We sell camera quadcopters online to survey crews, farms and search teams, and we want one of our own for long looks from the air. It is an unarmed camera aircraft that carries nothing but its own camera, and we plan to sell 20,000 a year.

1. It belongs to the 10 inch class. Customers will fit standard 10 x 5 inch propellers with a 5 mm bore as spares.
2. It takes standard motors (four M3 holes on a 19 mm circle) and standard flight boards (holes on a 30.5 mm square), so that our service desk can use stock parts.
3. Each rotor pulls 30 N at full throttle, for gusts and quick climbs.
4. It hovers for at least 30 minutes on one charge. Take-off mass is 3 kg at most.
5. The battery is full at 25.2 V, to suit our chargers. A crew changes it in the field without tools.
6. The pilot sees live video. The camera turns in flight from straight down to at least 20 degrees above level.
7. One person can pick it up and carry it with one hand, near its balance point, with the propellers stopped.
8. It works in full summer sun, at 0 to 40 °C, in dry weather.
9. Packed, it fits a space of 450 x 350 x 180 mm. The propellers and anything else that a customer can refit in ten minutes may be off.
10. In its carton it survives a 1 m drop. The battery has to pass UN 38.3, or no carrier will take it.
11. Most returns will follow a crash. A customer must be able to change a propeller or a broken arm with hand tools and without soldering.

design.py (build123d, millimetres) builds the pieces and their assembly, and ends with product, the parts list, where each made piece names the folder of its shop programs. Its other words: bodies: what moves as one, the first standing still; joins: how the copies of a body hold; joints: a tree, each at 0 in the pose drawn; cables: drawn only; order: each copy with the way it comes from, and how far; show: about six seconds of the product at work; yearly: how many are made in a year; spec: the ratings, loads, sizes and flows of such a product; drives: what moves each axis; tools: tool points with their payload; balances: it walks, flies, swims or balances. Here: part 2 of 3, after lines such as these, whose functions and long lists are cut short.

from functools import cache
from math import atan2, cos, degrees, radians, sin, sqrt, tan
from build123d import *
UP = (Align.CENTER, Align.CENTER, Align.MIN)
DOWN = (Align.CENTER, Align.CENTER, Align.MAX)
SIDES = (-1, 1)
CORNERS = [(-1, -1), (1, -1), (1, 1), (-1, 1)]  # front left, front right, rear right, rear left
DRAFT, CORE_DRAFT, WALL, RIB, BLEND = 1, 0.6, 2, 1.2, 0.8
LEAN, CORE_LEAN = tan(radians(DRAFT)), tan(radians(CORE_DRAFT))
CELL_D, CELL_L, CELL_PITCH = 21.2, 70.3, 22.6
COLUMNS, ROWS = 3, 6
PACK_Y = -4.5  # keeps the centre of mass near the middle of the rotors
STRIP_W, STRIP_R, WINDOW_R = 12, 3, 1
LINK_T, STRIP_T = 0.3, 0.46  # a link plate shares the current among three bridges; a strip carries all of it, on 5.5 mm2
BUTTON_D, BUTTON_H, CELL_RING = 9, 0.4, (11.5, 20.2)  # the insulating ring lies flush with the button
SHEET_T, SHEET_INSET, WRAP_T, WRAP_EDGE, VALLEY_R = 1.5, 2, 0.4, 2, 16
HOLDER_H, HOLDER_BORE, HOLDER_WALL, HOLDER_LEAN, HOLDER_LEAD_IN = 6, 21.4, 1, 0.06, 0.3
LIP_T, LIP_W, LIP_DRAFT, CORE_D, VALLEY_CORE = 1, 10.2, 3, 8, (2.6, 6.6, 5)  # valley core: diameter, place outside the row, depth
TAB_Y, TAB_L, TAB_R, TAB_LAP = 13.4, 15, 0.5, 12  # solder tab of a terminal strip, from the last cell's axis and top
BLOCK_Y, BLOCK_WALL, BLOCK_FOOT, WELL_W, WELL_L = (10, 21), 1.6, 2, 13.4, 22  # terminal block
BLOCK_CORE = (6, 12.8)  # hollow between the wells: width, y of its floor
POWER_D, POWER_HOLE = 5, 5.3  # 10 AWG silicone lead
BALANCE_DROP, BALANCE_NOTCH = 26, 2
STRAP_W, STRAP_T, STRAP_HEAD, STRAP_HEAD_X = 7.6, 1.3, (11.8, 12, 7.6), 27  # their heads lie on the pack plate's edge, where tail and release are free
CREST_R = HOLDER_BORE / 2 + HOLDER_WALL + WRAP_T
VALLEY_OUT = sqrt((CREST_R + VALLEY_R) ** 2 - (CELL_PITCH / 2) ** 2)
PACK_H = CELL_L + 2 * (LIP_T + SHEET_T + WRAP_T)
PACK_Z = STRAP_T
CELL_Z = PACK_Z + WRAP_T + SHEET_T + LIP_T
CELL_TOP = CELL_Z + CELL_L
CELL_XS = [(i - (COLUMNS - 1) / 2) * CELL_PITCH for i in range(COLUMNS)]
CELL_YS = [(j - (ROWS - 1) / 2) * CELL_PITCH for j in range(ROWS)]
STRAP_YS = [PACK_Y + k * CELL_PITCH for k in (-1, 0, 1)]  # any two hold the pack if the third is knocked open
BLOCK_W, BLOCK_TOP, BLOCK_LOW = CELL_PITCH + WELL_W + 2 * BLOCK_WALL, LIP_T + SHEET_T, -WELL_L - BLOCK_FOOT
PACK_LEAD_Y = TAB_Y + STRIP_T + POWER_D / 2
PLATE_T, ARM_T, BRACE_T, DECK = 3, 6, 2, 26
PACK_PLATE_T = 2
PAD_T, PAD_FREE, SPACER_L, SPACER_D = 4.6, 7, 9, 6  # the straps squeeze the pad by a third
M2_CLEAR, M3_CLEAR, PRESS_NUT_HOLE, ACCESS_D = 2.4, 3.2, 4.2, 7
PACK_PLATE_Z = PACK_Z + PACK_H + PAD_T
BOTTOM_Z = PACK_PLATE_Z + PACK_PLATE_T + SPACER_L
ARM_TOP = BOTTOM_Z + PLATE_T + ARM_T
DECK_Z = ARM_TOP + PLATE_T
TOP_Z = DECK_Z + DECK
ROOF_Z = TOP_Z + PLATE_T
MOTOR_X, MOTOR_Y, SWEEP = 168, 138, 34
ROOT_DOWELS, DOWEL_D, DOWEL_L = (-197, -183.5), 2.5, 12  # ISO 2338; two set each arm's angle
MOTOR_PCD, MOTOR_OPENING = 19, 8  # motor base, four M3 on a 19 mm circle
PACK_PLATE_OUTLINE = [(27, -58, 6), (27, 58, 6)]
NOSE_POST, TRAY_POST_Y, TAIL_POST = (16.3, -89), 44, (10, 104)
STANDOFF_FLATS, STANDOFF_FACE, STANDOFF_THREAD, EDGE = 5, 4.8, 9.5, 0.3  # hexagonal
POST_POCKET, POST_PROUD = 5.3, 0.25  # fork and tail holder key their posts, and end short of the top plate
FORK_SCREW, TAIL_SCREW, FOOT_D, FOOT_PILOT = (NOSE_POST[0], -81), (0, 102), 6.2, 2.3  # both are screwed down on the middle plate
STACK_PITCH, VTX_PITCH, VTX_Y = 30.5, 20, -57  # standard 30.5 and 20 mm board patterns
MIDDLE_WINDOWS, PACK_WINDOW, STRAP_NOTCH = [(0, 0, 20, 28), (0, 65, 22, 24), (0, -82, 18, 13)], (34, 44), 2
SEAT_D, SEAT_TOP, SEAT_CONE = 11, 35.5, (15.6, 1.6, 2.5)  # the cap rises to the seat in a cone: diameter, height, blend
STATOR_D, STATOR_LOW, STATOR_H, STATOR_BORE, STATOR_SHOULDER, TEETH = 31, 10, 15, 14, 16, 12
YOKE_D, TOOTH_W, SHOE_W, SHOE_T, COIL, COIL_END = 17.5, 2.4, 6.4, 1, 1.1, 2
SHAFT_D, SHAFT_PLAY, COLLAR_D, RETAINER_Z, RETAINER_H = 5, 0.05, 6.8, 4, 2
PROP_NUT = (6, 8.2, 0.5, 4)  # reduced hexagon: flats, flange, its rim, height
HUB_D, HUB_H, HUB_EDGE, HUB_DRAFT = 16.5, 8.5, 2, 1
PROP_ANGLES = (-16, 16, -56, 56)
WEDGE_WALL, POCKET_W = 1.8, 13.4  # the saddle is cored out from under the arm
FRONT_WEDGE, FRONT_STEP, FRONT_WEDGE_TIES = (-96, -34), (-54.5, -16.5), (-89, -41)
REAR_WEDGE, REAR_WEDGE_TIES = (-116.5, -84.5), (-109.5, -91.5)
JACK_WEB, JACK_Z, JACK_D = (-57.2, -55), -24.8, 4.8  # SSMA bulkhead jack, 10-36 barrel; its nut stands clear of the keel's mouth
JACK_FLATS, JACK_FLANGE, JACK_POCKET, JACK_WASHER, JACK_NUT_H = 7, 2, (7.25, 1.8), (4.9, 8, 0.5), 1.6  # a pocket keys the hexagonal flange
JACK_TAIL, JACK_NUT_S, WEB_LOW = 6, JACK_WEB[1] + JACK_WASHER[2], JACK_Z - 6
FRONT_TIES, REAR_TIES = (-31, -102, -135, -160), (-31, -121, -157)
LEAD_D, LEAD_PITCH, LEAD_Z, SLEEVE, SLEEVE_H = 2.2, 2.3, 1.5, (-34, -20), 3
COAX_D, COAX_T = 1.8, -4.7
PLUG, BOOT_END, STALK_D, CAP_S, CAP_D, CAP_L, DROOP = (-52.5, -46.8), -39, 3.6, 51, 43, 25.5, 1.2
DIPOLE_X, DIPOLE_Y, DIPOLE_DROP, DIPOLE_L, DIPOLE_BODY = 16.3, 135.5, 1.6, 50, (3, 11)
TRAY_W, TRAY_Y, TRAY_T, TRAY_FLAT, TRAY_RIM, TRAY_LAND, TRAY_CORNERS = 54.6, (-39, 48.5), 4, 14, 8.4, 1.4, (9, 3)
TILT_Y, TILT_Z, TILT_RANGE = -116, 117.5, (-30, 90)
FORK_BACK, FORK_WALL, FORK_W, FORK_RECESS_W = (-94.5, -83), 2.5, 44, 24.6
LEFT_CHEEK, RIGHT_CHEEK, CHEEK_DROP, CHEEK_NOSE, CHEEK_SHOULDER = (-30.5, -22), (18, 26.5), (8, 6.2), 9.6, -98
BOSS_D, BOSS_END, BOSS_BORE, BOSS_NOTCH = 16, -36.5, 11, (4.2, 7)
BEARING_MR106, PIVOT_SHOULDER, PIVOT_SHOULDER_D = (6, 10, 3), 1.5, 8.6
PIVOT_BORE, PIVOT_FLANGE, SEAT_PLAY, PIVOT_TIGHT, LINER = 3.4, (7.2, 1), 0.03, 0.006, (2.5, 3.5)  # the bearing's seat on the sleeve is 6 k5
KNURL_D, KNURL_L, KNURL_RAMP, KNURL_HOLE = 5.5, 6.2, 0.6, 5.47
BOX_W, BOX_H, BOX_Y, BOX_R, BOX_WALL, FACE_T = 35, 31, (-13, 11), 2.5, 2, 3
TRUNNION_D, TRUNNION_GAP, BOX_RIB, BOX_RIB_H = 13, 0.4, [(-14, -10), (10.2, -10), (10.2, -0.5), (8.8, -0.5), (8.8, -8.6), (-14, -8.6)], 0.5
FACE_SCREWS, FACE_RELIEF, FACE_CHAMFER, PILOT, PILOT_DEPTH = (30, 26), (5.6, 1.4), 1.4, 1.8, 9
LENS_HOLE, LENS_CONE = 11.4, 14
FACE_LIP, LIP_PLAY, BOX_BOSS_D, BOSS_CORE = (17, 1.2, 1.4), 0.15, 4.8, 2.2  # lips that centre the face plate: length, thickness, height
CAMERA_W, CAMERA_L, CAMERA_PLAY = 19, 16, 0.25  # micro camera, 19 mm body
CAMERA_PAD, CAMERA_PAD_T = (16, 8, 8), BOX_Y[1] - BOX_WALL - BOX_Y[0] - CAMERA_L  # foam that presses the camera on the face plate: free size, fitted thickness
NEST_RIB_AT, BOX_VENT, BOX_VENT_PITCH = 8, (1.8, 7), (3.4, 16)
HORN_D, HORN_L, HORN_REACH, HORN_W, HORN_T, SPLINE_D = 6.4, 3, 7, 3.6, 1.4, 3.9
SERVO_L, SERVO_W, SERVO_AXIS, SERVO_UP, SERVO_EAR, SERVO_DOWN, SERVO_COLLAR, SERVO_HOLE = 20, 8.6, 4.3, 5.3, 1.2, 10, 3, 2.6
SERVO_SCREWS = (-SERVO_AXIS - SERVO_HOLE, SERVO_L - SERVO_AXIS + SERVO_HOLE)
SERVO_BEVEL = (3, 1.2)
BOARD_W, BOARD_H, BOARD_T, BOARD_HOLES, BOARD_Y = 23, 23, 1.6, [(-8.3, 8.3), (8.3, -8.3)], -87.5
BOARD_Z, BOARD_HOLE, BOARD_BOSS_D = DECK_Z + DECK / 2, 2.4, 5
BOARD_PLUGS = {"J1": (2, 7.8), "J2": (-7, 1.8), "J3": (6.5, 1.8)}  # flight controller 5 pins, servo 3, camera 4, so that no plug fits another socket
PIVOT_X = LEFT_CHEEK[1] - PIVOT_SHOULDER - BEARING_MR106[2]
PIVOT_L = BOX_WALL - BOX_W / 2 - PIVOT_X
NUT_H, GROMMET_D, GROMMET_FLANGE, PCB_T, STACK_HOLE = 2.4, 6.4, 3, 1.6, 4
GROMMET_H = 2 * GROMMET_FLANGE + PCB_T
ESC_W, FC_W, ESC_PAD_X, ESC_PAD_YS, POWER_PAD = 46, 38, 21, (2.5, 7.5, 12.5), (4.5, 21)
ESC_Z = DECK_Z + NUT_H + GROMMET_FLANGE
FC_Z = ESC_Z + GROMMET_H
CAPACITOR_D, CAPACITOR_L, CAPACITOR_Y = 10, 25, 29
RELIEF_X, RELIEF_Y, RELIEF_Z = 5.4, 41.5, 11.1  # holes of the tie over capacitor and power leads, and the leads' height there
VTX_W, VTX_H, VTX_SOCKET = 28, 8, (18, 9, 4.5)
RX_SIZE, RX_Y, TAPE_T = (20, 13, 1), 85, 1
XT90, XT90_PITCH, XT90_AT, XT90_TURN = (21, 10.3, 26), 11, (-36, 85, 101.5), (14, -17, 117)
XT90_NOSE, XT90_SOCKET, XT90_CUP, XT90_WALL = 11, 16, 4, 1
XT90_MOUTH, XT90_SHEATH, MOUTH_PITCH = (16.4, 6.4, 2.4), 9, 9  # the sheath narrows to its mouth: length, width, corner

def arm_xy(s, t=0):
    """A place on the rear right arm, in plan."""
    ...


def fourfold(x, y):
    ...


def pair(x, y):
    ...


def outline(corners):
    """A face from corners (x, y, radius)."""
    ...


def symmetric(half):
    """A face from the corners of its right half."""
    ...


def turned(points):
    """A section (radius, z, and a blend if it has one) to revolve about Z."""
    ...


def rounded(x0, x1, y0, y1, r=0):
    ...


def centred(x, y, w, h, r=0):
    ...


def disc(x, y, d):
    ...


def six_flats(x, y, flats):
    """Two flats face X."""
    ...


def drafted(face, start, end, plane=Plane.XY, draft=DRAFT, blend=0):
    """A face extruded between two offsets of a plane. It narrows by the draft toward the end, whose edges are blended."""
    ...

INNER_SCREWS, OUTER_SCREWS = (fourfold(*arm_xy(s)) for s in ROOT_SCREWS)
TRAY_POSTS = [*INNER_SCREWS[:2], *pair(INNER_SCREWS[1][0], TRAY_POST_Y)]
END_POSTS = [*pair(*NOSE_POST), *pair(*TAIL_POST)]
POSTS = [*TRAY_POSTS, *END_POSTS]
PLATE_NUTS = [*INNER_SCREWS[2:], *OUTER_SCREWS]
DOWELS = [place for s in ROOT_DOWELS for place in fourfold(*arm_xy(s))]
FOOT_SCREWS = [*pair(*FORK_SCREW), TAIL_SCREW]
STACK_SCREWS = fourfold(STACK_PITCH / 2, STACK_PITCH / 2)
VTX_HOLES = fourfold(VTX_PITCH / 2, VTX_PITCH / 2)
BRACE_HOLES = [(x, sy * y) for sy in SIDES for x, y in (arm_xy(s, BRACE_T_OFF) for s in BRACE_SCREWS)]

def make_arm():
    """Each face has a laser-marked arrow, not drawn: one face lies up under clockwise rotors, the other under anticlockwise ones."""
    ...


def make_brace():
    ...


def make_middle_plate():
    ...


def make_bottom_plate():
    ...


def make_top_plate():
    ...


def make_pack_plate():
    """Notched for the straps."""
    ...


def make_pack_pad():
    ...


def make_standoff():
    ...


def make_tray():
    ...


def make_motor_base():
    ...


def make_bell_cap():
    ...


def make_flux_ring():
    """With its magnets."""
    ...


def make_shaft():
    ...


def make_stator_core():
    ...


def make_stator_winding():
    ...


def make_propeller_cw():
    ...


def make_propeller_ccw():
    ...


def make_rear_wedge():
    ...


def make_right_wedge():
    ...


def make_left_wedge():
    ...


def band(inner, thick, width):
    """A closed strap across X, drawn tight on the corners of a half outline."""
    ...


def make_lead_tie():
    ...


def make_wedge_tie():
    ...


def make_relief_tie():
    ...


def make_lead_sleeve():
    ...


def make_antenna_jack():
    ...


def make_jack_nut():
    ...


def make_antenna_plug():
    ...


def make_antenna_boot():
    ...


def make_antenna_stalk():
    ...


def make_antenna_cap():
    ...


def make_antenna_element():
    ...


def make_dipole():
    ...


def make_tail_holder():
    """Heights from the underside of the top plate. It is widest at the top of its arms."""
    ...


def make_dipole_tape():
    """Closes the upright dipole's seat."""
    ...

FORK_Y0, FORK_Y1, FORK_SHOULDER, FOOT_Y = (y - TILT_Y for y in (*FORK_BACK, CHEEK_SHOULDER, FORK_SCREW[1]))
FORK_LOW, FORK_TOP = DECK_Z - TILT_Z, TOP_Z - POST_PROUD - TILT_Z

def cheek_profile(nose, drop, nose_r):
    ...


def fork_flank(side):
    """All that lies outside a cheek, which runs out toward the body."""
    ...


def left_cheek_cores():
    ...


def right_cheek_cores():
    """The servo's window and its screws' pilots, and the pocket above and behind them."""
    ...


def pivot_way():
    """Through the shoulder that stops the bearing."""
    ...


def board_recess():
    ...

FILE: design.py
def make_camera_fork():
    """Widest at the height of the tilt axis."""
    wide, foot, floor = FORK_W, FOOT_D / 2, FORK_Y0 + FORK_WALL
    plan = outline([(-wide, -1, 0), (LEFT_CHEEK[1], -1, 0), (LEFT_CHEEK[1], FORK_Y0, 1), (RIGHT_CHEEK[0], FORK_Y0, 1), (RIGHT_CHEEK[0], -CHEEK_NOSE, 0), (wide, -CHEEK_NOSE, 0), (wide, FORK_Y1, 0), (-wide, FORK_Y1, 0)])
    with BuildPart() as fork:
        with BuildSketch(Plane.YZ.offset(LEFT_CHEEK[0])):
            add(cheek_profile(0, CHEEK_DROP[0], 0))
        extrude(amount=-LEFT_CHEEK[0])
        with BuildSketch(Plane.YZ):
            add(cheek_profile(-CHEEK_NOSE, CHEEK_DROP[1], 7.5))
        extrude(amount=RIGHT_CHEEK[1])
        with BuildPart(mode=Mode.INTERSECT):
            add([drafted(plan, 0, end) for end in (FORK_TOP + 1, FORK_LOW - 1)])
        add([fork_flank(side) for side in SIDES], mode=Mode.SUBTRACT)
        with BuildSketch(Plane.YZ.offset(LEFT_CHEEK[0])):
            Circle(BOSS_D / 2)
        extrude(amount=LEFT_CHEEK[1] - LEFT_CHEEK[0] - BOSS_D / 2 * LEAN)
        add(drafted(disc(0, 0, BOSS_D), LEFT_CHEEK[0], BOSS_END, Plane.YZ))
        for x, y in pair(FORK_SCREW[0], FOOT_Y):  # feet for its screws
            add(drafted(outline([(x - foot, FORK_Y1 - 1, 0), (x + foot, FORK_Y1 - 1, 0), (x + foot, y + foot, foot - 0.5), (x - foot, y + foot, foot - 0.5)]), 0, FORK_LOW))
            add(drafted(disc(x, y, FOOT_PILOT + 0.1), FORK_LOW, 0, draft=CORE_DRAFT), mode=Mode.SUBTRACT)
        for x, y in pair(NOSE_POST[0], NOSE_POST[1] - TILT_Y):
            add([drafted(six_flats(x, y, POST_POCKET + 2 * abs(end) * CORE_LEAN), end, 0, draft=CORE_DRAFT) for end in (FORK_LOW, FORK_TOP)], mode=Mode.SUBTRACT)
        add(board_recess(), mode=Mode.SUBTRACT)
        for x, z in BOARD_HOLES:  # bosses of the nose board
            at, seat = (-x, z + BOARD_Z - TILT_Z), TILT_Y - BOARD_Y
            add(drafted(disc(*at, BOARD_BOSS_D), -floor, seat, Plane.XZ))
            add(drafted(disc(*at, PILOT), seat, seat + 5.6, Plane.XZ, CORE_DRAFT), mode=Mode.SUBTRACT)
        add(left_cheek_cores() + right_cheek_cores(), mode=Mode.SUBTRACT)
        add(drafted(disc(0, 0, BOSS_BORE), BOSS_END, PIVOT_X - EDGE, Plane.YZ), mode=Mode.SUBTRACT)
        with BuildSketch(Plane.YZ.offset(PIVOT_X - EDGE)):  # seat of the MR106 bearing
            Circle((BEARING_MR106[1] + SEAT_PLAY) / 2)
        extrude(amount=BEARING_MR106[2] + EDGE, mode=Mode.SUBTRACT)
        add(pivot_way(), mode=Mode.SUBTRACT)
        add(drafted(centred(BOSS_D / 2, 1, BOSS_D / 2 + 1, BOSS_NOTCH[1]), BOSS_END, BOSS_END + BOSS_NOTCH[0], Plane.YZ), mode=Mode.SUBTRACT)  # notch for the camera's lead
    return fork.part


def horn_shape(play):
    """The horn's arm, seen along the tilt axis; it points to the rear."""
    half = HORN_W / 2 + play
    return outline([(0, -half, 0), (HORN_REACH + half, -half, half - 0.1), (HORN_REACH + half, half, half - 0.1), (0, half, 0)])


FACE_HOLES = fourfold(FACE_SCREWS[0] / 2, FACE_SCREWS[1] / 2)
BOX_PARTING = BOX_RIB[0][1]  # the box is widest at the front of its rib


def box_room():
    return drafted(centred(0, 0, BOX_W - 2 * BOX_WALL, BOX_H - 2 * BOX_WALL, 1.5), -BOX_Y[0], BOX_WALL - BOX_Y[1], Plane.XZ, blend=BLEND)


def horn_seat():
    return [drafted(face, BOX_W / 2, BOX_W / 2 - HORN_L, Plane.YZ) for face in (disc(0, 0, HORN_D + 0.3), horn_shape(0.15))]


def sleeve_hole():
    return Solid.make_cylinder(KNURL_HOLE / 2, -LEFT_CHEEK[1] - CAMERA_W / 2, Plane.YZ.offset(LEFT_CHEEK[1]))


def box_pilots(d=PILOT + 0.05):
    return [drafted(disc(x, z, d), -BOX_Y[0], -BOX_Y[0] - PILOT_DEPTH, Plane.XZ, CORE_DRAFT) for x, z in FACE_HOLES]


def boss_cores(d=BOSS_CORE):
    """From behind, up to the pilots."""
    return [drafted(disc(x, z, d), -BOX_Y[1], -BOX_Y[0] - PILOT_DEPTH, Plane.XZ, CORE_DRAFT) for x, z in FACE_HOLES]


def make_camera_box():
    (y0, y1), nest = BOX_Y, CAMERA_W / 2 + CAMERA_PLAY - CAMERA_L * CORE_LEAN / 2
    back, pad = BOX_WALL / 2 - y1, HORN_D / 2 + RIB + EDGE
    wall_x, wall_z, thick = (BOX_W - BOX_WALL) / 2, (BOX_H - BOX_WALL) / 2, RIB + 0.3
    with BuildPart() as box:
        add([drafted(centred(0, 0, BOX_W, BOX_H, BOX_R), -BOX_PARTING, -end, Plane.XZ) for end in BOX_Y])
        add(drafted(disc(0, 0, TRUNNION_D), -wall_x, LEFT_CHEEK[1] + TRUNNION_GAP, Plane.YZ))
        with BuildSketch(Plane(((0, BOX_PARTING, BOX_H / 2)), (1, 0, 0), (0, LEAN, 1))):
            add(outline([(x, y - BOX_PARTING, 0) for x, y in BOX_RIB]))
        extrude(amount=BOX_RIB_H, both=True)
        add(box_room(), mode=Mode.SUBTRACT)
        for sx, sz in CORNERS:  # ribs that nest the camera
            ribs = [centred(sx * (nest + wall_x) / 2, sz * NEST_RIB_AT, wall_x - nest, thick), centred(sx * NEST_RIB_AT, sz * (nest + wall_z) / 2, thick, wall_z - nest)]
            add([drafted(face, back, -y0 - FACE_LIP[2] - EDGE, Plane.XZ, CORE_DRAFT) for face in ribs])
            x, z = sx * (FACE_SCREWS[0] - BOX_BOSS_D) / 2, sz * (FACE_SCREWS[1] - BOX_BOSS_D) / 2
            add(drafted(outline([(x, z, BOX_BOSS_D / 2), (sx * wall_x, z, 0), (sx * wall_x, sz * wall_z, 1.5), (x, sz * wall_z, 0)]), back, -y0, Plane.XZ, CORE_DRAFT))
        add(drafted(rounded(BOX_W / 2 - HORN_L - WEDGE_WALL, wall_x, -pad, pad, 0.8), back, pad, Plane.XZ, CORE_DRAFT))  # pad behind the horn's seat
        add([*box_pilots(), *horn_seat(), sleeve_hole()], mode=Mode.SUBTRACT)
        add(boss_cores(), mode=Mode.SUBTRACT)
        for place in GridLocations(*BOX_VENT_PITCH, 3, 2).local_locations:  # air comes in low and leaves high
            add(drafted(centred(place.position.X, place.position.Y, *BOX_VENT, 0.8), -y1, BOX_WALL - y1, Plane.XZ, 3 * DRAFT), mode=Mode.SUBTRACT)
    return box.part


def make_face_plate():
    back, front, (length, thick, high) = -BOX_Y[0], FACE_T - BOX_Y[0], FACE_LIP
    x, z, r = (BOX_W - thick) / 2 - BOX_WALL - LIP_PLAY, (BOX_H - thick) / 2 - BOX_WALL - LIP_PLAY, FACE_RELIEF[0] / 2
    with BuildPart() as plate:
        add(drafted(centred(0, 0, BOX_W, BOX_H, BOX_R), back, front, Plane.XZ))
        chamfer(plate.faces().sort_by(Axis.Y)[0].edges(), FACE_CHAMFER - 0.2)
        add(drafted(disc(0, 0, LENS_HOLE + 0.1), front, back, Plane.XZ), mode=Mode.SUBTRACT)
        add(drafted(disc(0, 0, LENS_CONE), front, front - 2, Plane.XZ, 35), mode=Mode.SUBTRACT)
        for sx, sz in CORNERS:
            at = (sx * FACE_SCREWS[0] / 2, sz * FACE_SCREWS[1] / 2)
            add(drafted(centred(at[0] + sx * r, at[1] + sz * r, 4 * r, 4 * r, r), front, front - FACE_RELIEF[1], Plane.XZ, 3 * DRAFT), mode=Mode.SUBTRACT)
            add(drafted(disc(*at, M2_CLEAR + 0.1), front, back, Plane.XZ), mode=Mode.SUBTRACT)
        for side in SIDES:  # lips
            add([drafted(face, back, back - high, Plane.XZ, 8 * DRAFT) for face in (centred(side * x, 0, thick, length), centred(0, side * z, length, thick))])
    return plate.part


def make_pivot_sleeve():
    r, knurl, length = (BEARING_MR106[0] + PIVOT_TIGHT) / 2, KNURL_D / 2, PIVOT_L
    with BuildPart() as sleeve:
        revolve(turned([(PIVOT_BORE / 2, -PIVOT_FLANGE[1]), (PIVOT_FLANGE[0] / 2, -PIVOT_FLANGE[1]), (PIVOT_FLANGE[0] / 2, 0), (r, 0), (r, length - KNURL_L - KNURL_RAMP), (knurl, length - KNURL_L),
                        (knurl, length - EDGE), (knurl - EDGE, length), (PIVOT_BORE / 2, length)]), Axis.Z)
    return sleeve.part


def make_camera():
    """Along Z, from the face of its body."""
    with BuildPart() as camera:
        with BuildSketch():
            RectangleRounded(CAMERA_W, CAMERA_W, 1.5)
        extrude(amount=-CAMERA_L)
        Cylinder(LENS_HOLE / 2 - 0.2, 1.6, align=UP)
        with Locations((0, 0, 1.6)):
            Cone(2.3, 3.4, 0.6, align=DOWN, mode=Mode.SUBTRACT)
        with Locations((-CAMERA_W / 2, 0, BOX_Y[0])):
            Box(3, 5, 3)  # socket of its lead
    return camera.part


def make_camera_pad():
    with BuildPart() as pad:
        Box(*CAMERA_PAD, align=UP)
    return pad.part


def make_camera_lens():
    with BuildPart() as lens:
        with BuildSketch(Plane.XZ):
            with BuildLine():
                Polyline((0, 1.5), (0, 1), (2.3, 1))
                TangentArc((0, 1.5), (2.3, 1), tangent=(1, 0))
            make_face()
        revolve(axis=Axis.Z)
    return lens.part


def make_servo_case():
    """Output along Z, the ears' seat at z = 0, the long end toward +Y."""
    middle = SERVO_L / 2 - SERVO_AXIS
    with BuildPart() as case:
        with BuildSketch(Plane.XY.offset(SERVO_UP)):
            with Locations((0, middle)):
                RectangleRounded(SERVO_W, SERVO_L, 0.6)
        extrude(amount=-SERVO_UP - SERVO_EAR - SERVO_DOWN)
        with BuildSketch():
            with Locations((0, middle)):
                RectangleRounded(SERVO_W, SERVO_L + 2 * SERVO_HOLE + 4.4, 1)
            with Locations(*[(0, y) for y in SERVO_SCREWS]):
                Circle(M2_CLEAR / 2, mode=Mode.SUBTRACT)
        extrude(amount=-SERVO_EAR)
        with Locations((0, 0, SERVO_UP)):
            Cylinder(SERVO_W / 2 - 0.2, SERVO_COLLAR, align=UP)
            with Locations((0, 5, 0)):
                Cylinder(2, SERVO_COLLAR, align=UP)
        with Locations((0, 0, SERVO_UP + SERVO_COLLAR)):
            Hole(SPLINE_D / 2 + 0.05, 4)
        with Locations((0, -SERVO_AXIS, 1.8 - SERVO_EAR - SERVO_DOWN)):
            Box(4, 2, 1.8, mode=Mode.SUBTRACT)  # where the lead comes out
        with BuildSketch(Plane.XZ):
            x, z = -SERVO_W / 2, -SERVO_EAR - SERVO_DOWN
            add(outline([(x, z, 0), (x + SERVO_BEVEL[1], z, 0), (x, z + SERVO_BEVEL[0], 0)]))
        extrude(amount=SERVO_L, both=True, mode=Mode.SUBTRACT)
    return case.part


def make_servo_output():
    with BuildPart() as output:
        with Locations((0, 0, SERVO_UP + SERVO_COLLAR - 3.95)):
            Cylinder(SPLINE_D / 2, 6.85, align=UP)
    return output.part


def make_servo_horn():
    with BuildPart() as horn:
        with BuildSketch(Plane.YZ.offset(BOX_W / 2)):
            Circle(HORN_D / 2)
        extrude(amount=-HORN_L)
        with BuildSketch(Plane.YZ.offset(BOX_W / 2 - HORN_L)):
            add(horn_shape(0))
        extrude(amount=HORN_T)
        with BuildSketch(Plane.YZ.offset(BOX_W / 2)):
            Circle(SPLINE_D / 2)
        extrude(amount=-2.3, mode=Mode.SUBTRACT)
    return horn.part


def make_nose_board():
    with BuildPart() as board:
        with BuildSketch():
            RectangleRounded(BOARD_W, BOARD_H, 1)
        extrude(amount=BOARD_T)
        with Locations(*BOARD_HOLES):
            Hole(BOARD_HOLE / 2)
    return board.part


# ======== Bought electronics


def stack_board(width):
    with BuildPart(mode=Mode.PRIVATE) as board:
        with BuildSketch():
            RectangleRounded(width, width, 3)
        extrude(amount=PCB_T)
        with Locations(*STACK_SCREWS):
            Hole(STACK_HOLE / 2)
    return board.part


def make_speed_controller():
    with BuildPart() as esc:
        add(stack_board(ESC_W))
        with Locations((0, 0, PCB_T / 2)):
            with Locations(*pair(12.5, 0)):
                with GridLocations(6.2, 6.5, 2, 3):
                    Box(5, 5.5, PCB_T + 2)  # switching transistors, both sides
            with GridLocations(7, 14, 2, 2):
                Box(4, 4, PCB_T + 1.6)  # drivers and controllers
        with Locations((0, 0, PCB_T)):
            with Locations(*[p for y in ESC_PAD_YS for p in fourfold(ESC_PAD_X, y)]):
                Box(3, 3.4, 0.4, align=UP)
            with Locations(*pair(*POWER_PAD)):
                Box(6, 3.6, 0.4, align=UP)
            with Locations((0, 2.5 - ESC_W / 2)):
                Box(10, 4.2, 3, align=UP)
    return esc.part


def make_flight_controller():
    with BuildPart() as fc:
        add(stack_board(FC_W))
        with Locations((0, 0, PCB_T)):
            with Locations((0, 6)):
                Box(10, 10, 1.4, align=UP)  # processor
            with Locations((-10, 3), (-10, 8), (9.5, 8)):
                Box(3, 3, 1, align=UP)  # gyroscope, barometer, log memory
            with Locations((-14.5, -4)):
                Box(5, 9, 2.5, align=UP)  # regulators
            with Locations((FC_W / 2 - 3, 0)):
                Box(7.4, 8.9, 3.2, align=UP)  # USB-C
            with Locations((0, 2.1 - FC_W / 2)):
                Box(10, 4.2, 3, align=UP)
            with Locations((-2.5, -4), (4.5, -4), (0, FC_W / 2 - 2.1)):
                Box(6, 4.2, 3, align=UP)
    return fc.part


def make_grommet():
    top, outer, neck = GROMMET_H, GROMMET_D / 2, STACK_HOLE / 2
    with BuildPart() as grommet:
        revolve(turned([(1.5, 0), (outer - 0.8, 0), (outer, GROMMET_FLANGE), (neck, GROMMET_FLANGE), (neck, top - GROMMET_FLANGE), (outer, top - GROMMET_FLANGE), (outer - 0.8, top), (1.5, top)]), Axis.Z)
    return grommet.part


def make_capacitor():
    """Lies along Y; its legs reach forward to the speed controller's underside."""
    with BuildPart() as capacitor:
        with BuildSketch(Plane.XZ):
            Circle(CAPACITOR_D / 2)
        extrude(amount=-CAPACITOR_L)
        fillet(capacitor.edges().filter_by(GeomType.CIRCLE), 0.8)
        with BuildSketch(Plane.XZ):
            with Locations(*pair(2.5, ESC_Z - 0.4 - DECK_Z - CAPACITOR_D / 2)):
                Circle(0.4)
        extrude(amount=CAPACITOR_Y - ESC_W / 2 + 3)
    return capacitor.part


def make_video_transmitter():
    x, y, z = VTX_SOCKET
    with BuildPart() as vtx:
        with BuildSketch():
            RectangleRounded(VTX_W, VTX_W, 2)
        extrude(amount=VTX_H)
        with Locations((0, -3, VTX_H)):
            with GridLocations(3, 0, 8, 1):
                Box(1.6, VTX_W - 6, 2, align=DOWN, mode=Mode.SUBTRACT)
        with Locations((4.5, VTX_W / 2 - 3, VTX_H)):
            Box(6, 4.2, 2, align=UP)
        with Locations((0, y, z)):
            Cylinder(1.8, 2 * x, rotation=(0, 90, 0))
        with Locations(*VTX_HOLES):
            Cylinder(1, 4, align=UP, mode=Mode.SUBTRACT)
    return vtx.part


def make_receiver():
    with BuildPart() as rx:
        Box(*RX_SIZE, align=UP)
        with Locations((0, 1, RX_SIZE[2])):
            Box(9, 8, 1.6, align=UP)
        with Locations(*[(x, y, RX_SIZE[2]) for x, y in pair(7.5, -2)]):
            Cylinder(1.3, 2, align=UP)
    return rx.part


def make_receiver_tape():
    with BuildPart() as tape:
        Box(RX_SIZE[0], RX_SIZE[1], TAPE_T, align=UP)
    return tape.part


def xt90_shape(inset):
    w, t = XT90[0] / 2 - inset, XT90[1] / 2 - inset
    return outline([(-w, -t, 0.6), (w - 3, -t, 0.6), (w, 3 - t, 0.6), (w, t - 3, 0.6), (w - 3, t, 0.6), (-w, t, 0.6)])


def make_power_plug():
    """XT90 male with its sheath, the lead end at z = 0."""
    (length, width, corner), rim = XT90_MOUTH, XT90_WALL / 2
    with BuildPart() as plug:
        loft([centred(0, 0, length, width, corner), Pos(0, 0, -XT90_SHEATH) * centred(0, 0, *XT90[:2], 2)], ruled=True)
        extrude(Pos(0, 0, -XT90_SHEATH - EDGE) * xt90_shape(EDGE), amount=EDGE)
        extrude(Pos(0, 0, -XT90[2]) * xt90_shape(0), amount=XT90[2] - XT90_SHEATH - EDGE)
        extrude(Pos(0, 0, -XT90[2]) * xt90_shape(XT90_WALL), amount=XT90_NOSE + 0.1, mode=Mode.SUBTRACT)
        loft([centred(0, 0, length - 2 * rim, width - 2 * rim, corner - rim), Pos(0, 0, 1 - XT90_SHEATH) * centred(0, 0, XT90[0] - 3, XT90[1] - 3, 1)], ruled=True, mode=Mode.SUBTRACT)
        with Locations(*[(x, y, 1 - XT90_SHEATH) for x, y in pair(XT90_PITCH / 2, 0)]):
            Hole(POWER_HOLE / 2, XT90_CUP)
        for z in (-4.5, -7, -12, -14):  # finger grip
            half = width / 2 + (XT90[1] - width) / 2 * min(-z / XT90_SHEATH, 1)
            with Locations(*[(0, side * half, z) for side in SIDES]):
                Box(11, 0.7, 1.1, mode=Mode.SUBTRACT)
    return plug.part


def make_power_socket():  # XT90 female with its sheath
    with BuildPart() as socket:
        extrude(Pos(0, 0, -XT90[2]) * xt90_shape(0), amount=-XT90_SOCKET)
        extrude(Pos(0, 0, -XT90[2]) * xt90_shape(XT90_WALL), amount=XT90_NOSE)
        with Locations(*[(x, y, -XT90[2] - XT90_SOCKET) for x, y in pair(XT90_PITCH / 2, 0)]):
            Cylinder(POWER_HOLE / 2, XT90_CUP, align=UP, mode=Mode.SUBTRACT)
    return socket.part


# ======== Pack


def scalloped(inset):
    """The outline of the wrap, drawn in by inset: a crest on each outer cell, a valley between two."""
    ring = [(x, CELL_YS[0]) for x in CELL_XS[:-1]] + [(CELL_XS[-1], y) for y in CELL_YS[:-1]]
    ring = [Vector(x, y) for x, y in ring] + [Vector(-x, -y) for x, y in ring]
    edges, share = [], (CREST_R - inset) / (CREST_R + VALLEY_R)
    for before, cell, after in zip(ring[-1:] + ring, ring, ring[1:] + ring[:1]):
        normals = [(b - a).normalized().cross(Vector(0, 0, 1)) for a, b in ((before, cell), (cell, after))]
        centres = [(a + b) / 2 + n * VALLEY_OUT for (a, b), n in zip(((before, cell), (cell, after)), normals)]
        start, end, onward = cell + (centres[0] - cell) * share, cell + (centres[1] - cell) * share, after + (centres[1] - after) * share
        edges.append(Edge.make_three_point_arc(start, cell + (normals[0] + normals[1]).normalized() * (CREST_R - inset), end))
        edges.append(Edge.make_three_point_arc(end, centres[1] - normals[1] * (VALLEY_R + inset), onward))
    return Face(Wire(edges))


def make_pack_wrap():  # a shrunk sleeve with two end patches, drawn as one skin
    block, front = Pos(CELL_PITCH / 2, CELL_YS[-1], CELL_TOP - PACK_Z), 4

    def skin(inset):
        grow = WRAP_T - inset
        with BuildPart(mode=Mode.PRIVATE) as body:
            extrude(Pos(0, 0, inset) * scalloped(inset), amount=PACK_H - 2 * inset)
            fillet(body.edges().filter_by(Axis.Z, reverse=True), WRAP_EDGE - inset)
            over = symmetric([(BLOCK_W / 2 + grow, front, 0), (BLOCK_W / 2 + grow, BLOCK_Y[1] + grow, grow)])  # over the terminal block
            extrude(block * Pos(0, 0, BLOCK_LOW - grow) * over, amount=BLOCK_TOP - BLOCK_LOW + 2 * grow)
        return body.part

    with BuildPart() as wrap:
        add(skin(0))
        add(skin(WRAP_T), mode=Mode.SUBTRACT)
        with Locations(*[block * Pos(x, y, BLOCK_LOW) for x, y in pair(CELL_PITCH / 2, PACK_LEAD_Y)]):  # outlets of the leads
            Cylinder(POWER_HOLE / 2, 2 * WRAP_T, align=DOWN, mode=Mode.SUBTRACT)
        with BuildSketch(Plane.XZ.offset(-CELL_YS[-1])):
            with Locations((-CELL_PITCH / 2, CELL_TOP - PACK_Z - BALANCE_DROP)):
                Circle(2)
        extrude(amount=-CELL_PITCH, mode=Mode.SUBTRACT)
    return wrap.part


def make_end_sheet():
    with BuildPart() as sheet:
        extrude(scalloped(SHEET_INSET), amount=SHEET_T)
    return sheet.part


def make_cell():
    r, shoulder = CELL_D / 2, CELL_L - BUTTON_H
    with BuildPart() as cell:
        revolve(turned([(0, 0), (r - 0.5, 0), (r, 0.5), (r, shoulder - 0.5), (r - 0.5, shoulder), (BUTTON_D / 2, shoulder), (BUTTON_D / 2, CELL_L), (0, CELL_L)]), Axis.Z)
    return cell.part


def make_cell_holder():
    """Caps one end of all cells. They stop at z = 0 on the corners of the lips, between which the strips lie."""
    bore, (pin_d, pin_out, pin_depth) = HOLDER_BORE / 2, VALLEY_CORE
    between = lambda places: [v + CELL_PITCH / 2 for v in places[:-1]]
    valleys = [*((side * (CELL_XS[-1] + pin_out), y) for side in SIDES for y in between(CELL_YS)), *((x, side * (CELL_YS[-1] + pin_out)) for side in SIDES for x in between(CELL_XS))]
    with BuildPart() as pocket:
        mouth = bore + HOLDER_LEAN
        revolve(turned([(0, 0), (bore, 0), (mouth, HOLDER_H - HOLDER_LEAD_IN), (mouth + HOLDER_LEAD_IN, HOLDER_H), (0, HOLDER_H)]), Axis.Z)
    with BuildPart() as holder:
        loft([scalloped(WRAP_T + HOLDER_LEAN), Pos(0, 0, HOLDER_H) * scalloped(WRAP_T)], ruled=True)
        with GridLocations(CELL_PITCH, CELL_PITCH, COLUMNS, ROWS):
            add(pocket.part, mode=Mode.SUBTRACT)
        with BuildSketch():
            with GridLocations(CELL_PITCH, CELL_PITCH, COLUMNS + 1, ROWS + 1):
                RectangleRounded(LIP_W, LIP_W, WINDOW_R)
            with GridLocations(CELL_PITCH, CELL_PITCH, COLUMNS - 1, ROWS - 1):  # notches lead the balance cores out to the strips, under the end sheet
                Circle(CORE_D / 2, mode=Mode.SUBTRACT)
                Rectangle(STRIP_W, BALANCE_NOTCH, mode=Mode.SUBTRACT)
            add(scalloped(WRAP_T + 2 * HOLDER_LEAD_IN), mode=Mode.INTERSECT)
        extrude(amount=-LIP_T, taper=LIP_DRAFT)
        with Locations((0, 0, HOLDER_H)):
            with GridLocations(CELL_PITCH, CELL_PITCH, COLUMNS - 1, ROWS - 1):  # cored out between the cells, also for the balance leads
                Cone(CORE_D / 2 - 2 * HOLDER_LEAN, CORE_D / 2, HOLDER_H + LIP_T, align=DOWN, mode=Mode.SUBTRACT)
            with Locations(*valleys):
                Cone(pin_d / 2 - HOLDER_LEAN, pin_d / 2, pin_depth, align=DOWN, mode=Mode.SUBTRACT)
    return holder.part


def make_link_plate():
    with BuildPart() as link:
        with BuildSketch():
            RectangleRounded(CELL_PITCH + STRIP_W, 2 * CELL_PITCH + STRIP_W, STRIP_R)
            with GridLocations(0, CELL_PITCH, 1, 2):
                RectangleRounded(CELL_PITCH - STRIP_W, CELL_PITCH - STRIP_W, WINDOW_R, mode=Mode.SUBTRACT)
        extrude(amount=LINK_T)
    return link.part


def make_link_strip():
    with BuildPart() as link:
        with BuildSketch():
            RectangleRounded(STRIP_W, (ROWS - 1) * CELL_PITCH + STRIP_W, STRIP_R)
        extrude(amount=STRIP_T)
    return link.part


# The terminal pieces have their origin level with the cells' tops, in line with the last row
TERMINAL_FRONT = -2 * CELL_PITCH - STRIP_W / 2


def make_terminal_strip():
    """Lies on three cells; its tab is bent down into the terminal block."""
    outer = TAB_Y + STRIP_T
    with BuildPart() as strip:
        with BuildSketch(Plane.YZ):
            add(outline([(TERMINAL_FRONT, 0, 0), (TAB_Y, 0, TAB_R), (TAB_Y, -TAB_L, 0), (outer, -TAB_L, 0), (outer, STRIP_T, TAB_R + STRIP_T), (TERMINAL_FRONT, STRIP_T, 0)]))
        extrude(amount=STRIP_W / 2, both=True)
        fillet(strip.edges().filter_by(Axis.Z).group_by(Axis.Y)[0] + strip.edges().filter_by(Axis.Y).group_by(Axis.Z)[0], STRIP_R)
    return strip.part

def terminal_well():
    """Open to the rear: the well for tab and joint, the slot for the strip, and the notch for the lead."""
    r = POWER_HOLE / 2
    notch = outline([(-r, PACK_LEAD_Y - r, r - 0.2), (r, PACK_LEAD_Y - r, r - 0.2), (r + 0.5, BLOCK_Y[1] + 1, 0), (-r - 0.5, BLOCK_Y[1] + 1, 0)])
    return [drafted(rounded(-WELL_W / 2, WELL_W / 2, -WELL_L, LIP_T, 0.8), -BLOCK_Y[1], -TAB_Y, Plane.XZ, blend=TAB_R),
            drafted(rounded(-STRIP_W / 2 - 0.5, STRIP_W / 2 + 0.5, -TAB_R, LIP_T - 0.2, TAB_R), -TAB_Y - 1, -BLOCK_Y[0], Plane.XZ),
            Solid.extrude(Pos(0, 0, BLOCK_LOW - 1) * notch, (0, 0, BLOCK_FOOT + 2))]


def terminal_hollows():
    between = drafted(rounded(-BLOCK_CORE[0] / 2, BLOCK_CORE[0] / 2, -WELL_L, LIP_T, 1.2), -BLOCK_Y[1], -BLOCK_CORE[1], Plane.XZ, blend=BLEND)
    return [between, *(Pos(side * CELL_PITCH / 2, 0) * hollow for side in SIDES for hollow in terminal_well())]


def make_terminal_block():
    """Nests on the upper holder, and walls each lead's joint off from the cans and from the other pole."""
    with BuildPart() as block:
        add(drafted(rounded(-BLOCK_W / 2, BLOCK_W / 2, BLOCK_LOW, BLOCK_TOP, 1.5), -BLOCK_Y[1], -BLOCK_Y[0], Plane.XZ))
        extrude(Pos(-CELL_PITCH / 2, -CELL_YS[-1], BLOCK_LOW) * scalloped(WRAP_T), amount=BLOCK_TOP - BLOCK_LOW, mode=Mode.SUBTRACT)
        add(terminal_hollows(), mode=Mode.SUBTRACT)
    return block.part


def make_potting():
    """Fills a well round tab, joint and jacket, and passes a pull on the lead to the block's foot."""
    with BuildPart() as potting:
        add(terminal_well()[0])
        add(make_terminal_strip(), mode=Mode.SUBTRACT)
        with Locations((0, PACK_LEAD_Y - 0.1, TAB_LAP - TAB_L)):
            Cylinder(POWER_HOLE / 2, WELL_L, align=DOWN, mode=Mode.SUBTRACT)
    return potting.part


def round_pack(width):
    """Half of the loop that a strap of this width makes round the pack and its plate; it lies in a valley of the wrap."""
    x = CELL_XS[-1] + VALLEY_OUT - sqrt(VALLEY_R ** 2 - (width / 2) ** 2)
    return [(x, PACK_Z), (x, PACK_Z + PACK_H), (PACK_PLATE_OUTLINE[0][0] - STRAP_NOTCH, PACK_PLATE_Z + PACK_PLATE_T)]


def make_pack_strap():
    with BuildPart() as strap:
        add(band(round_pack(STRAP_W), STRAP_T, STRAP_W))
        with Locations((0, -STRAP_HEAD_X, PACK_PLATE_Z + PACK_PLATE_T)):
            Box(STRAP_HEAD[1], STRAP_HEAD[0], STRAP_HEAD[2], align=UP)
    return strap.part


BALANCE_PLUG = (17.5, 4, 7.5)  # JST XH, seven pins


def make_balance_plug():
    with BuildPart() as plug:
        Box(*BALANCE_PLUG, align=(Align.CENTER, Align.MIN, Align.MAX))
        with Locations((0, BALANCE_PLUG[1] / 2, -BALANCE_PLUG[2])):
            with GridLocations(2.5, 0, 7, 1):
                Box(1, 1, 6, mode=Mode.SUBTRACT)
    return plug.part


# ======== Standard parts


@cache
def make_button_screw(length):
    """ISO 7380 M3."""
    with BuildPart() as screw:
        with BuildSketch(Plane.XZ):
            with BuildLine():
                Polyline((1.2, 1.65), (0, 1.65), (0, -length), (1.15, -length), (1.5, 0.36 - length), (1.5, 0), (2.85, 0), (2.85, 0.25))
                ThreePointArc((2.85, 0.25), (2.2, 1.15), (1.2, 1.65))
            make_face()
        revolve(axis=Axis.Z)
        with BuildSketch(Plane.XY.offset(1.65)):
            RegularPolygon(1, 6, major_radius=False)
        extrude(amount=-1.1, mode=Mode.SUBTRACT)
    return screw.part


@cache
def make_pan_screw(d, length, head, high, point):
    with BuildPart() as screw:
        revolve(Plane.XZ * outline([(0, -length, 0), (d / 10 if point > 1 else d / 2 - point, -length, 0), (d / 2, point - length, 0), (d / 2, 0, 0), (head / 2, 0, 0), (head / 2, high, 0.9), (0, high, 0)]), Axis.Z)
        with Locations(Pos(0, 0, high), Location((0, 0, high), (0, 0, 90))):
            Box(d * 1.1, d / 4, 1, align=DOWN, mode=Mode.SUBTRACT)
    return screw.part


def make_tapping_screw(length):
    return make_pan_screw(2.2, length, 4.2, 1.8, 1.76)


def make_foot_screw():
    return make_pan_screw(2.9, 13, 5.5, 2.4, 2.32)


def make_nut(d, flats, high, collar=0):
    with BuildPart() as nut:
        with BuildSketch():
            RegularPolygon(flats / 2, 6, major_radius=False)
        extrude(amount=high)
        cut = flats / 16
        revolve(turned([(0, 0), (flats / 2, 0), (flats * 0.6, cut * 1.3), (flats * 0.6, high - cut * 1.3), (flats / 2, high), (0, high)]), Axis.Z, mode=Mode.INTERSECT)
        if collar:
            with Locations((0, 0, high)):
                Cone(flats * 0.47, flats * 0.4, collar, align=UP)
        Hole(d / 2)
    return nut.part


def make_propeller_nut():  # the teeth under its flange and its pinched thread are not drawn
    flats, flange, rim, high = PROP_NUT
    with BuildPart() as nut:
        add(make_nut(SHAFT_D, flats, high))
        revolve(turned([(SHAFT_D / 2, 0), (flange / 2, 0), (flange / 2, rim), (flats / 2 - 0.1, 2 * rim), (SHAFT_D / 2, 2 * rim)]), Axis.Z)
    return nut.part


def make_dowel():
    with BuildPart() as dowel:
        Cylinder(DOWEL_D / 2, DOWEL_L, align=UP)
        chamfer(dowel.edges().filter_by(GeomType.CIRCLE), DOWEL_D / 10)
    return dowel.part


def make_inner_ring():
    bore, outside, width = BEARING_MR106
    with BuildPart() as ring:
        Cylinder(bore / 2 + 0.16 * (outside - bore), width, align=UP)
        Cylinder(bore / 2, width, align=UP, mode=Mode.SUBTRACT)
    return ring.part


def make_outer_ring():
    bore, outside, width = BEARING_MR106
    inner, land = bore / 2 + 0.16 * (outside - bore) + 0.03, outside / 2 - 0.16 * (outside - bore)
    with BuildPart() as ring:
        revolve(turned([(inner, EDGE), (land, EDGE), (land, 0), (outside / 2, 0), (outside / 2, width), (land, width), (land, width - EDGE), (inner, width - EDGE)]), Axis.Z)
    return ring.part


def make_ring(bore, outside, high):
    with BuildPart() as ring:
        Cylinder(outside / 2, high, align=UP)
        Hole(bore / 2)
    return ring.part


def make_press_nut():
    with BuildPart() as nut:
        Cylinder(6.3 / 2, 1.5, align=UP)
        Cylinder(PRESS_NUT_HOLE / 2, 0.9, align=DOWN)
        Hole(3 / 2)
    return nut.part


# ======== Places

FLIP = Rot(180, 0, 0)
ALONG_X = Rot(0, 90, 0)
FRONT, REAR = CORNERS[:2], CORNERS[2:]
TILT = Pos(0, TILT_Y, TILT_Z)
LENS = TILT * Pos(0, BOX_Y[0], 0) * Rot(90, 0, 0)
SERVO = TILT * Pos(RIGHT_CHEEK[1], 0, 0) * Rot(0, -90, 0)
NOSE_BOARD = Plane((0, BOARD_Y, BOARD_Z), (-1, 0, 0), (0, 1, 0)).location
POWER = Pos(*XT90_AT) * Rot(*XT90_TURN)
PACK_REAR = PACK_Y + CELL_YS[-1]
BALANCE = Pos(-CELL_PITCH, PACK_REAR + CREST_R + 3, 20)
TERMINALS = [Pos(x, PACK_REAR, CELL_TOP) for x in CELL_XS[1:]]  # plus, minus
VENT_ANGLES = (17, 30, 42, 64)
CELLS = [(i, j) for i in range(COLUMNS) for j in range(ROWS)]
# The six groups of three run in a U, so that both terminals lie at the rear; these groups stand plus end up
PLUS_UP = {(0, 0), (1, 1), (2, 0)}
HALVES = [PACK_Y + CELL_YS[1], PACK_Y + CELL_YS[4]]
CELL_PLACES = [Pos(CELL_XS[i], PACK_Y + CELL_YS[j], CELL_Z) * (Pos() if (i, j // 3) in PLUS_UP else Pos(0, 0, CELL_L) * FLIP) for i, j in CELLS]


def corner(sx, sy):
    """The top of an arm at its motor's axis, X outward."""
    return Pos(sx * MOTOR_X, sy * MOTOR_Y, ARM_TOP) * Rot(0, 0, degrees(atan2(sy * sin(radians(SWEEP)), sx * cos(radians(SWEEP)))))


def on_arm(sx, sy, s, t, z):
    x, y = arm_xy(s, t)
    return Vector(sx * x, sy * y, ARM_TOP + z)


def tie_at(sx, sy, s, head=1):
    """head 1 turns a tie's head to the rear."""
    return corner(sx, sy) * Pos(s, 0, 0) * Rot(0, 0, 0 if sx * head > 0 else 180)


MOTORS = [corner(*c) for c in CORNERS]
STALKS = [corner(*c) * Pos(0, 0, JACK_Z) * ALONG_X for c in FRONT]
DROOPED = [s * Pos(0, 0, BOOT_END) * Rot(0, DROOP, 0) * Pos(0, 0, -BOOT_END) for s in STALKS]
BRACES = [Pos(0, 0, ARM_TOP - ARM_T - BRACE_T) * Rot(0, 0, turn) for turn in (180, 0)]

if __name__ == "__main__":
    arm, brace, standoff, press_nut = make_arm(), make_brace(), make_standoff(), make_press_nut()
    base, cap, ring, shaft, core, winding = make_motor_base(), make_bell_cap(), make_flux_ring(), make_shaft(), make_stator_core(), make_stator_winding()
    cw, ccw, prop_nut, dowel, jack_washer = make_propeller_cw(), make_propeller_ccw(), make_propeller_nut(), make_dowel(), make_ring(*JACK_WASHER)
    spacer, stack_nut, lock_nut, grommet = make_ring(M3_CLEAR, SPACER_D, SPACER_L), make_nut(3, 5.5, NUT_H), make_nut(3, 5.5, NUT_H, 1.6), make_grommet()
    rear_wedge, lead_tie, wedge_tie, sleeve, dipole = make_rear_wedge(), make_lead_tie(), make_wedge_tie(), make_lead_sleeve(), make_dipole()
    jack, jack_nut, plug, boot, stalk, dome, element = (make_antenna_jack(), make_jack_nut(), make_antenna_plug(), make_antenna_boot(), make_antenna_stalk(),
                                                        make_antenna_cap(), make_antenna_element())
    cell, holder, link_plate, link_strip, terminal, sheet, strap = (make_cell(), make_cell_holder(), make_link_plate(), make_link_strip(), make_terminal_strip(),
                                                                    make_end_sheet(), make_pack_strap())
    cell_ring, potting = make_ring(*CELL_RING, BUTTON_H), make_potting()
    assembly = Compound(children=[
        Pos(0, 0, ARM_TOP) * make_middle_plate(),  # Middle plate-1
        Pos(0, 0, BOTTOM_Z) * make_bottom_plate(),  # Bottom plate-1
        Pos(0, 0, TOP_Z) * make_top_plate(),  # Top plate-1
        Pos(0, 0, PACK_PLATE_Z) * make_pack_plate(),  # Pack plate-1
        Pos(0, 0, PACK_PLATE_Z - PAD_FREE) * make_pack_pad(),  # Pack pad-1
        Pos(0, 0, ROOF_Z) * make_tray(),  # Top tray-1
        *[corner(sx, sy) * (FLIP if sx == sy else Pos(0, 0, -ARM_T)) * arm for sx, sy in CORNERS],  # Arm
        *[b * brace for b in BRACES],  # Brace
        *[Pos(x, y, DECK_Z) * Rot(0, 0, 90) * standoff for x, y in POSTS],  # Standoff
        *[Pos(x, y, DECK_Z) * press_nut for x, y in PLATE_NUTS],  # Press nut
        *[Pos(x, y, BOTTOM_Z) * dowel for x, y in DOWELS],  # Root dowel
        *[b * Pos(x, y, BRACE_T + ARM_T) * make_button_screw(14) for b in BRACES for x, y in BRACE_HOLES],  # Brace screw
        *[b * Pos(x, y, 0) * FLIP * lock_nut for b in BRACES for x, y in BRACE_HOLES],  # Brace nut
        *[Pos(x, y, BOTTOM_Z) * FLIP * make_button_screw(20) for x, y in INNER_SCREWS[:2]],  # Front root screw
        *[Pos(x, y, BOTTOM_Z) * FLIP * make_button_screw(14) for x, y in INNER_SCREWS[2:]],  # Rear root screw
        *[Pos(x, y, PACK_PLATE_Z) * FLIP * make_button_screw(25) for x, y in OUTER_SCREWS],  # Outer root screw
        *[Pos(x, y, BOTTOM_Z - SPACER_L) * spacer for x, y in OUTER_SCREWS],  # Spacer
        *[Pos(x, y, ARM_TOP) * FLIP * make_button_screw(10) for x, y in POSTS[2:]],  # Post screw
        *[Pos(x, y, ARM_TOP) * FLIP * make_foot_screw() for x, y in FOOT_SCREWS],  # Foot screw
        *[Pos(x, y, ROOF_Z) * make_button_screw(10) for x, y in END_POSTS],  # Top screw
        *[Pos(x, y, ROOF_Z + TRAY_T) * make_button_screw(14) for x, y in TRAY_POSTS],  # Tray screw
        *[m * base for m in MOTORS],  # Motor base
        *[m * core for m in MOTORS],  # Stator core
        *[m * winding for m in MOTORS],  # Stator winding
        *[m * shaft for m in MOTORS],  # Shaft
        *[m * Rot(0, 0, a) * cap for m, a in zip(MOTORS, VENT_ANGLES)],  # Bell cap
        *[m * ring for m in MOTORS],  # Flux ring
        *[m * Rot(0, 0, 45 + 90 * k) * Pos(MOTOR_PCD / 2, 0, -ARM_T) * FLIP * make_button_screw(10) for m in MOTORS for k in range(4)],  # Motor screw
        *[MOTORS[k] * Pos(0, 0, SEAT_TOP) * Rot(0, 0, PROP_ANGLES[k]) * cw for k in (0, 2)],  # Clockwise propeller
        *[MOTORS[k] * Pos(0, 0, SEAT_TOP) * Rot(0, 0, PROP_ANGLES[k]) * ccw for k in (1, 3)],  # Anticlockwise propeller
        *[m * Pos(0, 0, SEAT_TOP + HUB_H) * prop_nut for m in MOTORS],  # Propeller nut
        MOTORS[0] * make_left_wedge(),  # Left wedge-1
        MOTORS[1] * make_right_wedge(),  # Right wedge-1
        *[m * rear_wedge for m in MOTORS[2:]],  # Rear wedge
        *[tie_at(*c, s) * wedge_tie for c in FRONT for s in FRONT_WEDGE_TIES],  # Wedge tie
        *[tie_at(*c, s, -1) * wedge_tie for c in REAR for s in REAR_WEDGE_TIES],  # Wedge tie
        *[tie_at(*c, s) * lead_tie for c in CORNERS for s in (FRONT_TIES if c in FRONT else REAR_TIES)],  # Lead tie
        *[m * sleeve for m in MOTORS],  # Lead sleeve
        *[s * jack for s in STALKS],  # Antenna jack
        *[s * Pos(0, 0, JACK_WEB[1]) * jack_washer for s in STALKS],  # Jack washer
        *[s * jack_nut for s in STALKS],  # Jack nut
        *[s * plug for s in STALKS],  # Antenna plug
        *[s * boot for s in STALKS],  # Antenna boot
        *[s * stalk for s in DROOPED],  # Antenna stalk
        *[s * dome for s in DROOPED],  # Antenna cap
        *[s * element for s in DROOPED],  # Antenna element
        Pos(0, 0, TOP_Z) * make_tail_holder(),  # Tail holder-1
        Pos(-DIPOLE_X, DIPOLE_Y, TOP_Z - DIPOLE_DROP) * dipole,  # Dipole-1
        Pos(DIPOLE_X, DIPOLE_Y, TOP_Z - DIPOLE_DROP) * ALONG_X * dipole,  # Dipole-2
        Pos(0, 0, TOP_Z) * make_dipole_tape(),  # Dipole tape-1
        TILT * make_camera_fork(),  # Camera fork-1
        TILT * make_camera_box(),  # Camera box-1
        TILT * make_face_plate(),  # Face plate-1
        *[LENS * Pos(x, y, FACE_T - FACE_RELIEF[1]) * make_tapping_screw(9.5) for x, y in FACE_HOLES],  # Face screw
        LENS * make_camera(),  # Camera-1
        LENS * Pos(0, 0, -CAMERA_L - CAMERA_PAD_T) * make_camera_pad(),  # Camera pad-1
        LENS * make_camera_lens(),  # Camera lens-1
        TILT * Pos(PIVOT_X, 0, 0) * ALONG_X * make_pivot_sleeve(),  # Pivot sleeve-1
        TILT * Pos(PIVOT_X - PIVOT_FLANGE[1] - 0.5, 0, 0) * ALONG_X * make_ring(*LINER, PIVOT_L + PIVOT_FLANGE[1] + 1),  # Pivot liner-1
        TILT * Pos(PIVOT_X, 0, 0) * ALONG_X * make_outer_ring(),  # Tilt bearing outer-1
        TILT * Pos(PIVOT_X, 0, 0) * ALONG_X * make_inner_ring(),  # Tilt bearing inner-1
        SERVO * make_servo_case(),  # Servo case-1
        SERVO * make_servo_output(),  # Servo output-1
        TILT * make_servo_horn(),  # Servo horn-1
        *[SERVO * Pos(0, y, -SERVO_EAR) * FLIP * make_tapping_screw(6.5) for y in SERVO_SCREWS],  # Servo screw
        NOSE_BOARD * make_nose_board(),  # Nose board-1
        *[NOSE_BOARD * Pos(x, y, BOARD_T) * make_tapping_screw(6.5) for x, y in BOARD_HOLES],  # Board screw
        *[Pos(x, y, ARM_TOP) * FLIP * make_button_screw(25) for x, y in STACK_SCREWS],  # Stack screw
        *[Pos(x, y, DECK_Z) * stack_nut for x, y in STACK_SCREWS],  # Stack nut
        Pos(0, 0, ESC_Z) * make_speed_controller(),  # Speed controller-1
        *[Pos(x, y, ESC_Z - GROMMET_FLANGE) * grommet for x, y in STACK_SCREWS],  # Lower grommet
        Pos(0, 0, FC_Z) * make_flight_controller(),  # Flight controller-1
        *[Pos(x, y, FC_Z - GROMMET_FLANGE) * grommet for x, y in STACK_SCREWS],  # Upper grommet
        *[Pos(x, y, FC_Z + PCB_T + GROMMET_FLANGE) * lock_nut for x, y in STACK_SCREWS],  # Stack lock nut
        Pos(0, CAPACITOR_Y, DECK_Z + CAPACITOR_D / 2) * make_capacitor(),  # Capacitor-1
        Pos(0, RELIEF_Y, DECK_Z) * Rot(0, 0, 90) * make_relief_tie(),  # Relief tie-1
        Pos(0, VTX_Y, DECK_Z) * make_video_transmitter(),  # Video transmitter-1
        *[Pos(x, VTX_Y + y, ARM_TOP) * FLIP * make_pan_screw(2, 6, 4, 1.6, 0.24) for x, y in VTX_HOLES],  # Transmitter screw
        Pos(0, RX_Y, DECK_Z) * make_receiver_tape(),  # Receiver tape-1
        Pos(0, RX_Y, DECK_Z + TAPE_T) * make_receiver(),  # Receiver-1
        POWER * make_power_plug(),  # Power plug-1
        POWER * make_power_socket(),  # Power socket-1
        *[c * cell for c in CELL_PLACES],  # Cell
        *[c * Pos(0, 0, CELL_L - BUTTON_H) * cell_ring for c in CELL_PLACES],  # Cell ring
        Pos(0, PACK_Y, CELL_Z) * holder,  # Cell holder-1
        Pos(0, PACK_Y, CELL_TOP) * FLIP * holder,  # Cell holder-2
        *[Pos(-CELL_PITCH / 2, y, CELL_Z - LINK_T) * link_plate for y in HALVES],  # Link plate
        Pos(CELL_PITCH / 2, HALVES[0], CELL_TOP) * link_plate,  # Link plate-3
        Pos(CELL_XS[2], PACK_Y, CELL_Z - STRIP_T) * link_strip,  # Link strip-1
        Pos(CELL_XS[0], PACK_Y, CELL_TOP) * link_strip,  # Link strip-2
        *[t * terminal for t in TERMINALS],  # Terminal strip
        *[t * potting for t in TERMINALS],  # Potting
        Pos(CELL_PITCH / 2, PACK_REAR, CELL_TOP) * make_terminal_block(),  # Terminal block-1
        *[Pos(0, PACK_Y, z) * sheet for z in (CELL_Z - LIP_T - SHEET_T, CELL_TOP + LIP_T)],  # End sheet
        Pos(0, PACK_Y, PACK_Z) * make_pack_wrap(),  # Pack wrap-1
        BALANCE * make_balance_plug(),  # Balance plug-1
        *[Pos(0, y, 0) * Rot(0, 0, 90) * strap for y in STRAP_YS],  # Pack strap
    ])


# ======== Leads


def lead(d, finish, *corners, first="frame", ease=2):
    """A lead along straight runs, bent at each corner to 3.3 diameters, or wider where there is room."""
    points = [Vector(c) for c in corners]
    ways = [(b - a).normalized() for a, b in zip(points, points[1:])]
    runs = [(b - a).length for a, b in zip(points, points[1:])]
    need = [0, *(3.3 * d * tan(radians(a.get_angle(b)) / 2) for a, b in zip(ways, ways[1:])), 0]
    through = [(points[0], ways[0])]
    for k in range(1, len(points) - 1):
        reach = need[k] * min(ease, 0.98 * runs[k - 1] / (need[k - 1] + need[k]), 0.98 * runs[k] / (need[k] + need[k + 1]))
        through += [(points[k] - ways[k - 1] * reach, ways[k - 1]), (points[k] + ways[k] * reach, ways[k])]
    through.append((points[-1], ways[-1]))
    return {"d": d, "finish": finish, "through": [[first if k == 0 else "frame", [round(v, 2) for v in p], [round(v, 3) for v in w]] for k, (p, w) in enumerate(through)]}


def phase_lead(sx, sy, k):
    t, x = k * LEAD_PITCH, 26 + k * LEAD_PITCH
    turn = (x - MOTOR_X - t * sin(radians(SWEEP))) / cos(radians(SWEEP))
    ties = sorted(FRONT_WEDGE_TIES if sy < 0 else REAR_WEDGE_TIES, reverse=True)
    humps = [(s + ds, z) for s in ties for ds, z in ((6, LEAD_Z), (2.5, LEAD_Z + 0.8), (-2.5, LEAD_Z + 0.8), (-6, LEAD_Z))]
    along = [(-11.8, STATOR_LOW - COIL_END - 0.5), (-15.5, LEAD_Z), *humps, (-163, LEAD_Z), (turn, 5.8)]
    pad = sy * ESC_PAD_YS[1 - k]
    return lead(LEAD_D, "#48484a plastic", *[on_arm(sx, sy, s, t, z) for s, z in along], (sx * x, sy * 25, ESC_Z + 5.5), (sx * x, pad + sy * 6, ESC_Z + 5.5), (sx * ESC_PAD_X, pad, ESC_Z + PCB_T + 1.5))


def coax_lead(sx):
    x, y, z = VTX_SOCKET
    run = [(-163, COAX_T, 1.2), (-122, COAX_T, 1.2), (-111, -9.3, 0.8), (-105.5, -9.3, -8), (-101, -2, -20.5), (-92, 0, JACK_Z), (JACK_WEB[0] - JACK_TAIL, 0, JACK_Z)]
    return lead(COAX_D, "#d9987c plastic", (sx * x, VTX_Y + y, DECK_Z + z), (sx * (x + 5), VTX_Y + y, DECK_Z + z), *[on_arm(sx, -1, *p) for p in run])


def power_leads(side, finish, rise, swing, drop):
    """From the speed controller to the plug, and from the pack to the socket; side -1 is plus.
    The first swings aside behind the posts and rises over the plug's mouth; the second drops in a loop under the socket."""
    pin = lambda z, pitch=XT90_PITCH: (POWER * Pos(side * pitch / 2, 0, z)).position
    pad, low, tied = side * POWER_PAD[0], -XT90[2] - XT90_SOCKET, DECK_Z + RELIEF_Z
    tab, loop = (TERMINALS[side > 0] * Pos(0, PACK_LEAD_Y, TAB_LAP - TAB_L)).position, pin(low - drop)
    return [lead(POWER_D, finish, (pad, POWER_PAD[1], ESC_Z + PCB_T + 0.4 + POWER_D / 2), (pad, CAPACITOR_Y, tied), (pad, swing, tied), pin(rise, MOUTH_PITCH), pin(1 - XT90_SHEATH - XT90_CUP), ease=1),
            lead(POWER_D, finish, tab, (tab.X, tab.Y, CELL_TOP + BLOCK_LOW - 4), (tab.X + 5 - 4 * side, tab.Y, loop.Z), loop, pin(low + XT90_CUP))]


def board_plug(name, across=0):
    x, y = BOARD_PLUGS[name]
    return (NOSE_BOARD * Pos(x + across, y, BOARD_T + 4.4)).position


FC_PLUG_Z, ESC_PLUG_Z, LOFT_Z = FC_Z + PCB_T + 1.5, ESC_Z + PCB_T + 1.5, TOP_Z - 4.5
BACK = Vector(0, 1, 0)
SERVO_LEAD_X, CAMERA_LEAD_X = RIGHT_CHEEK[1] + SERVO_EAR + SERVO_DOWN - 1.8, BOSS_END + 2
RX_Z = DECK_Z + TAPE_T + RX_SIZE[2]
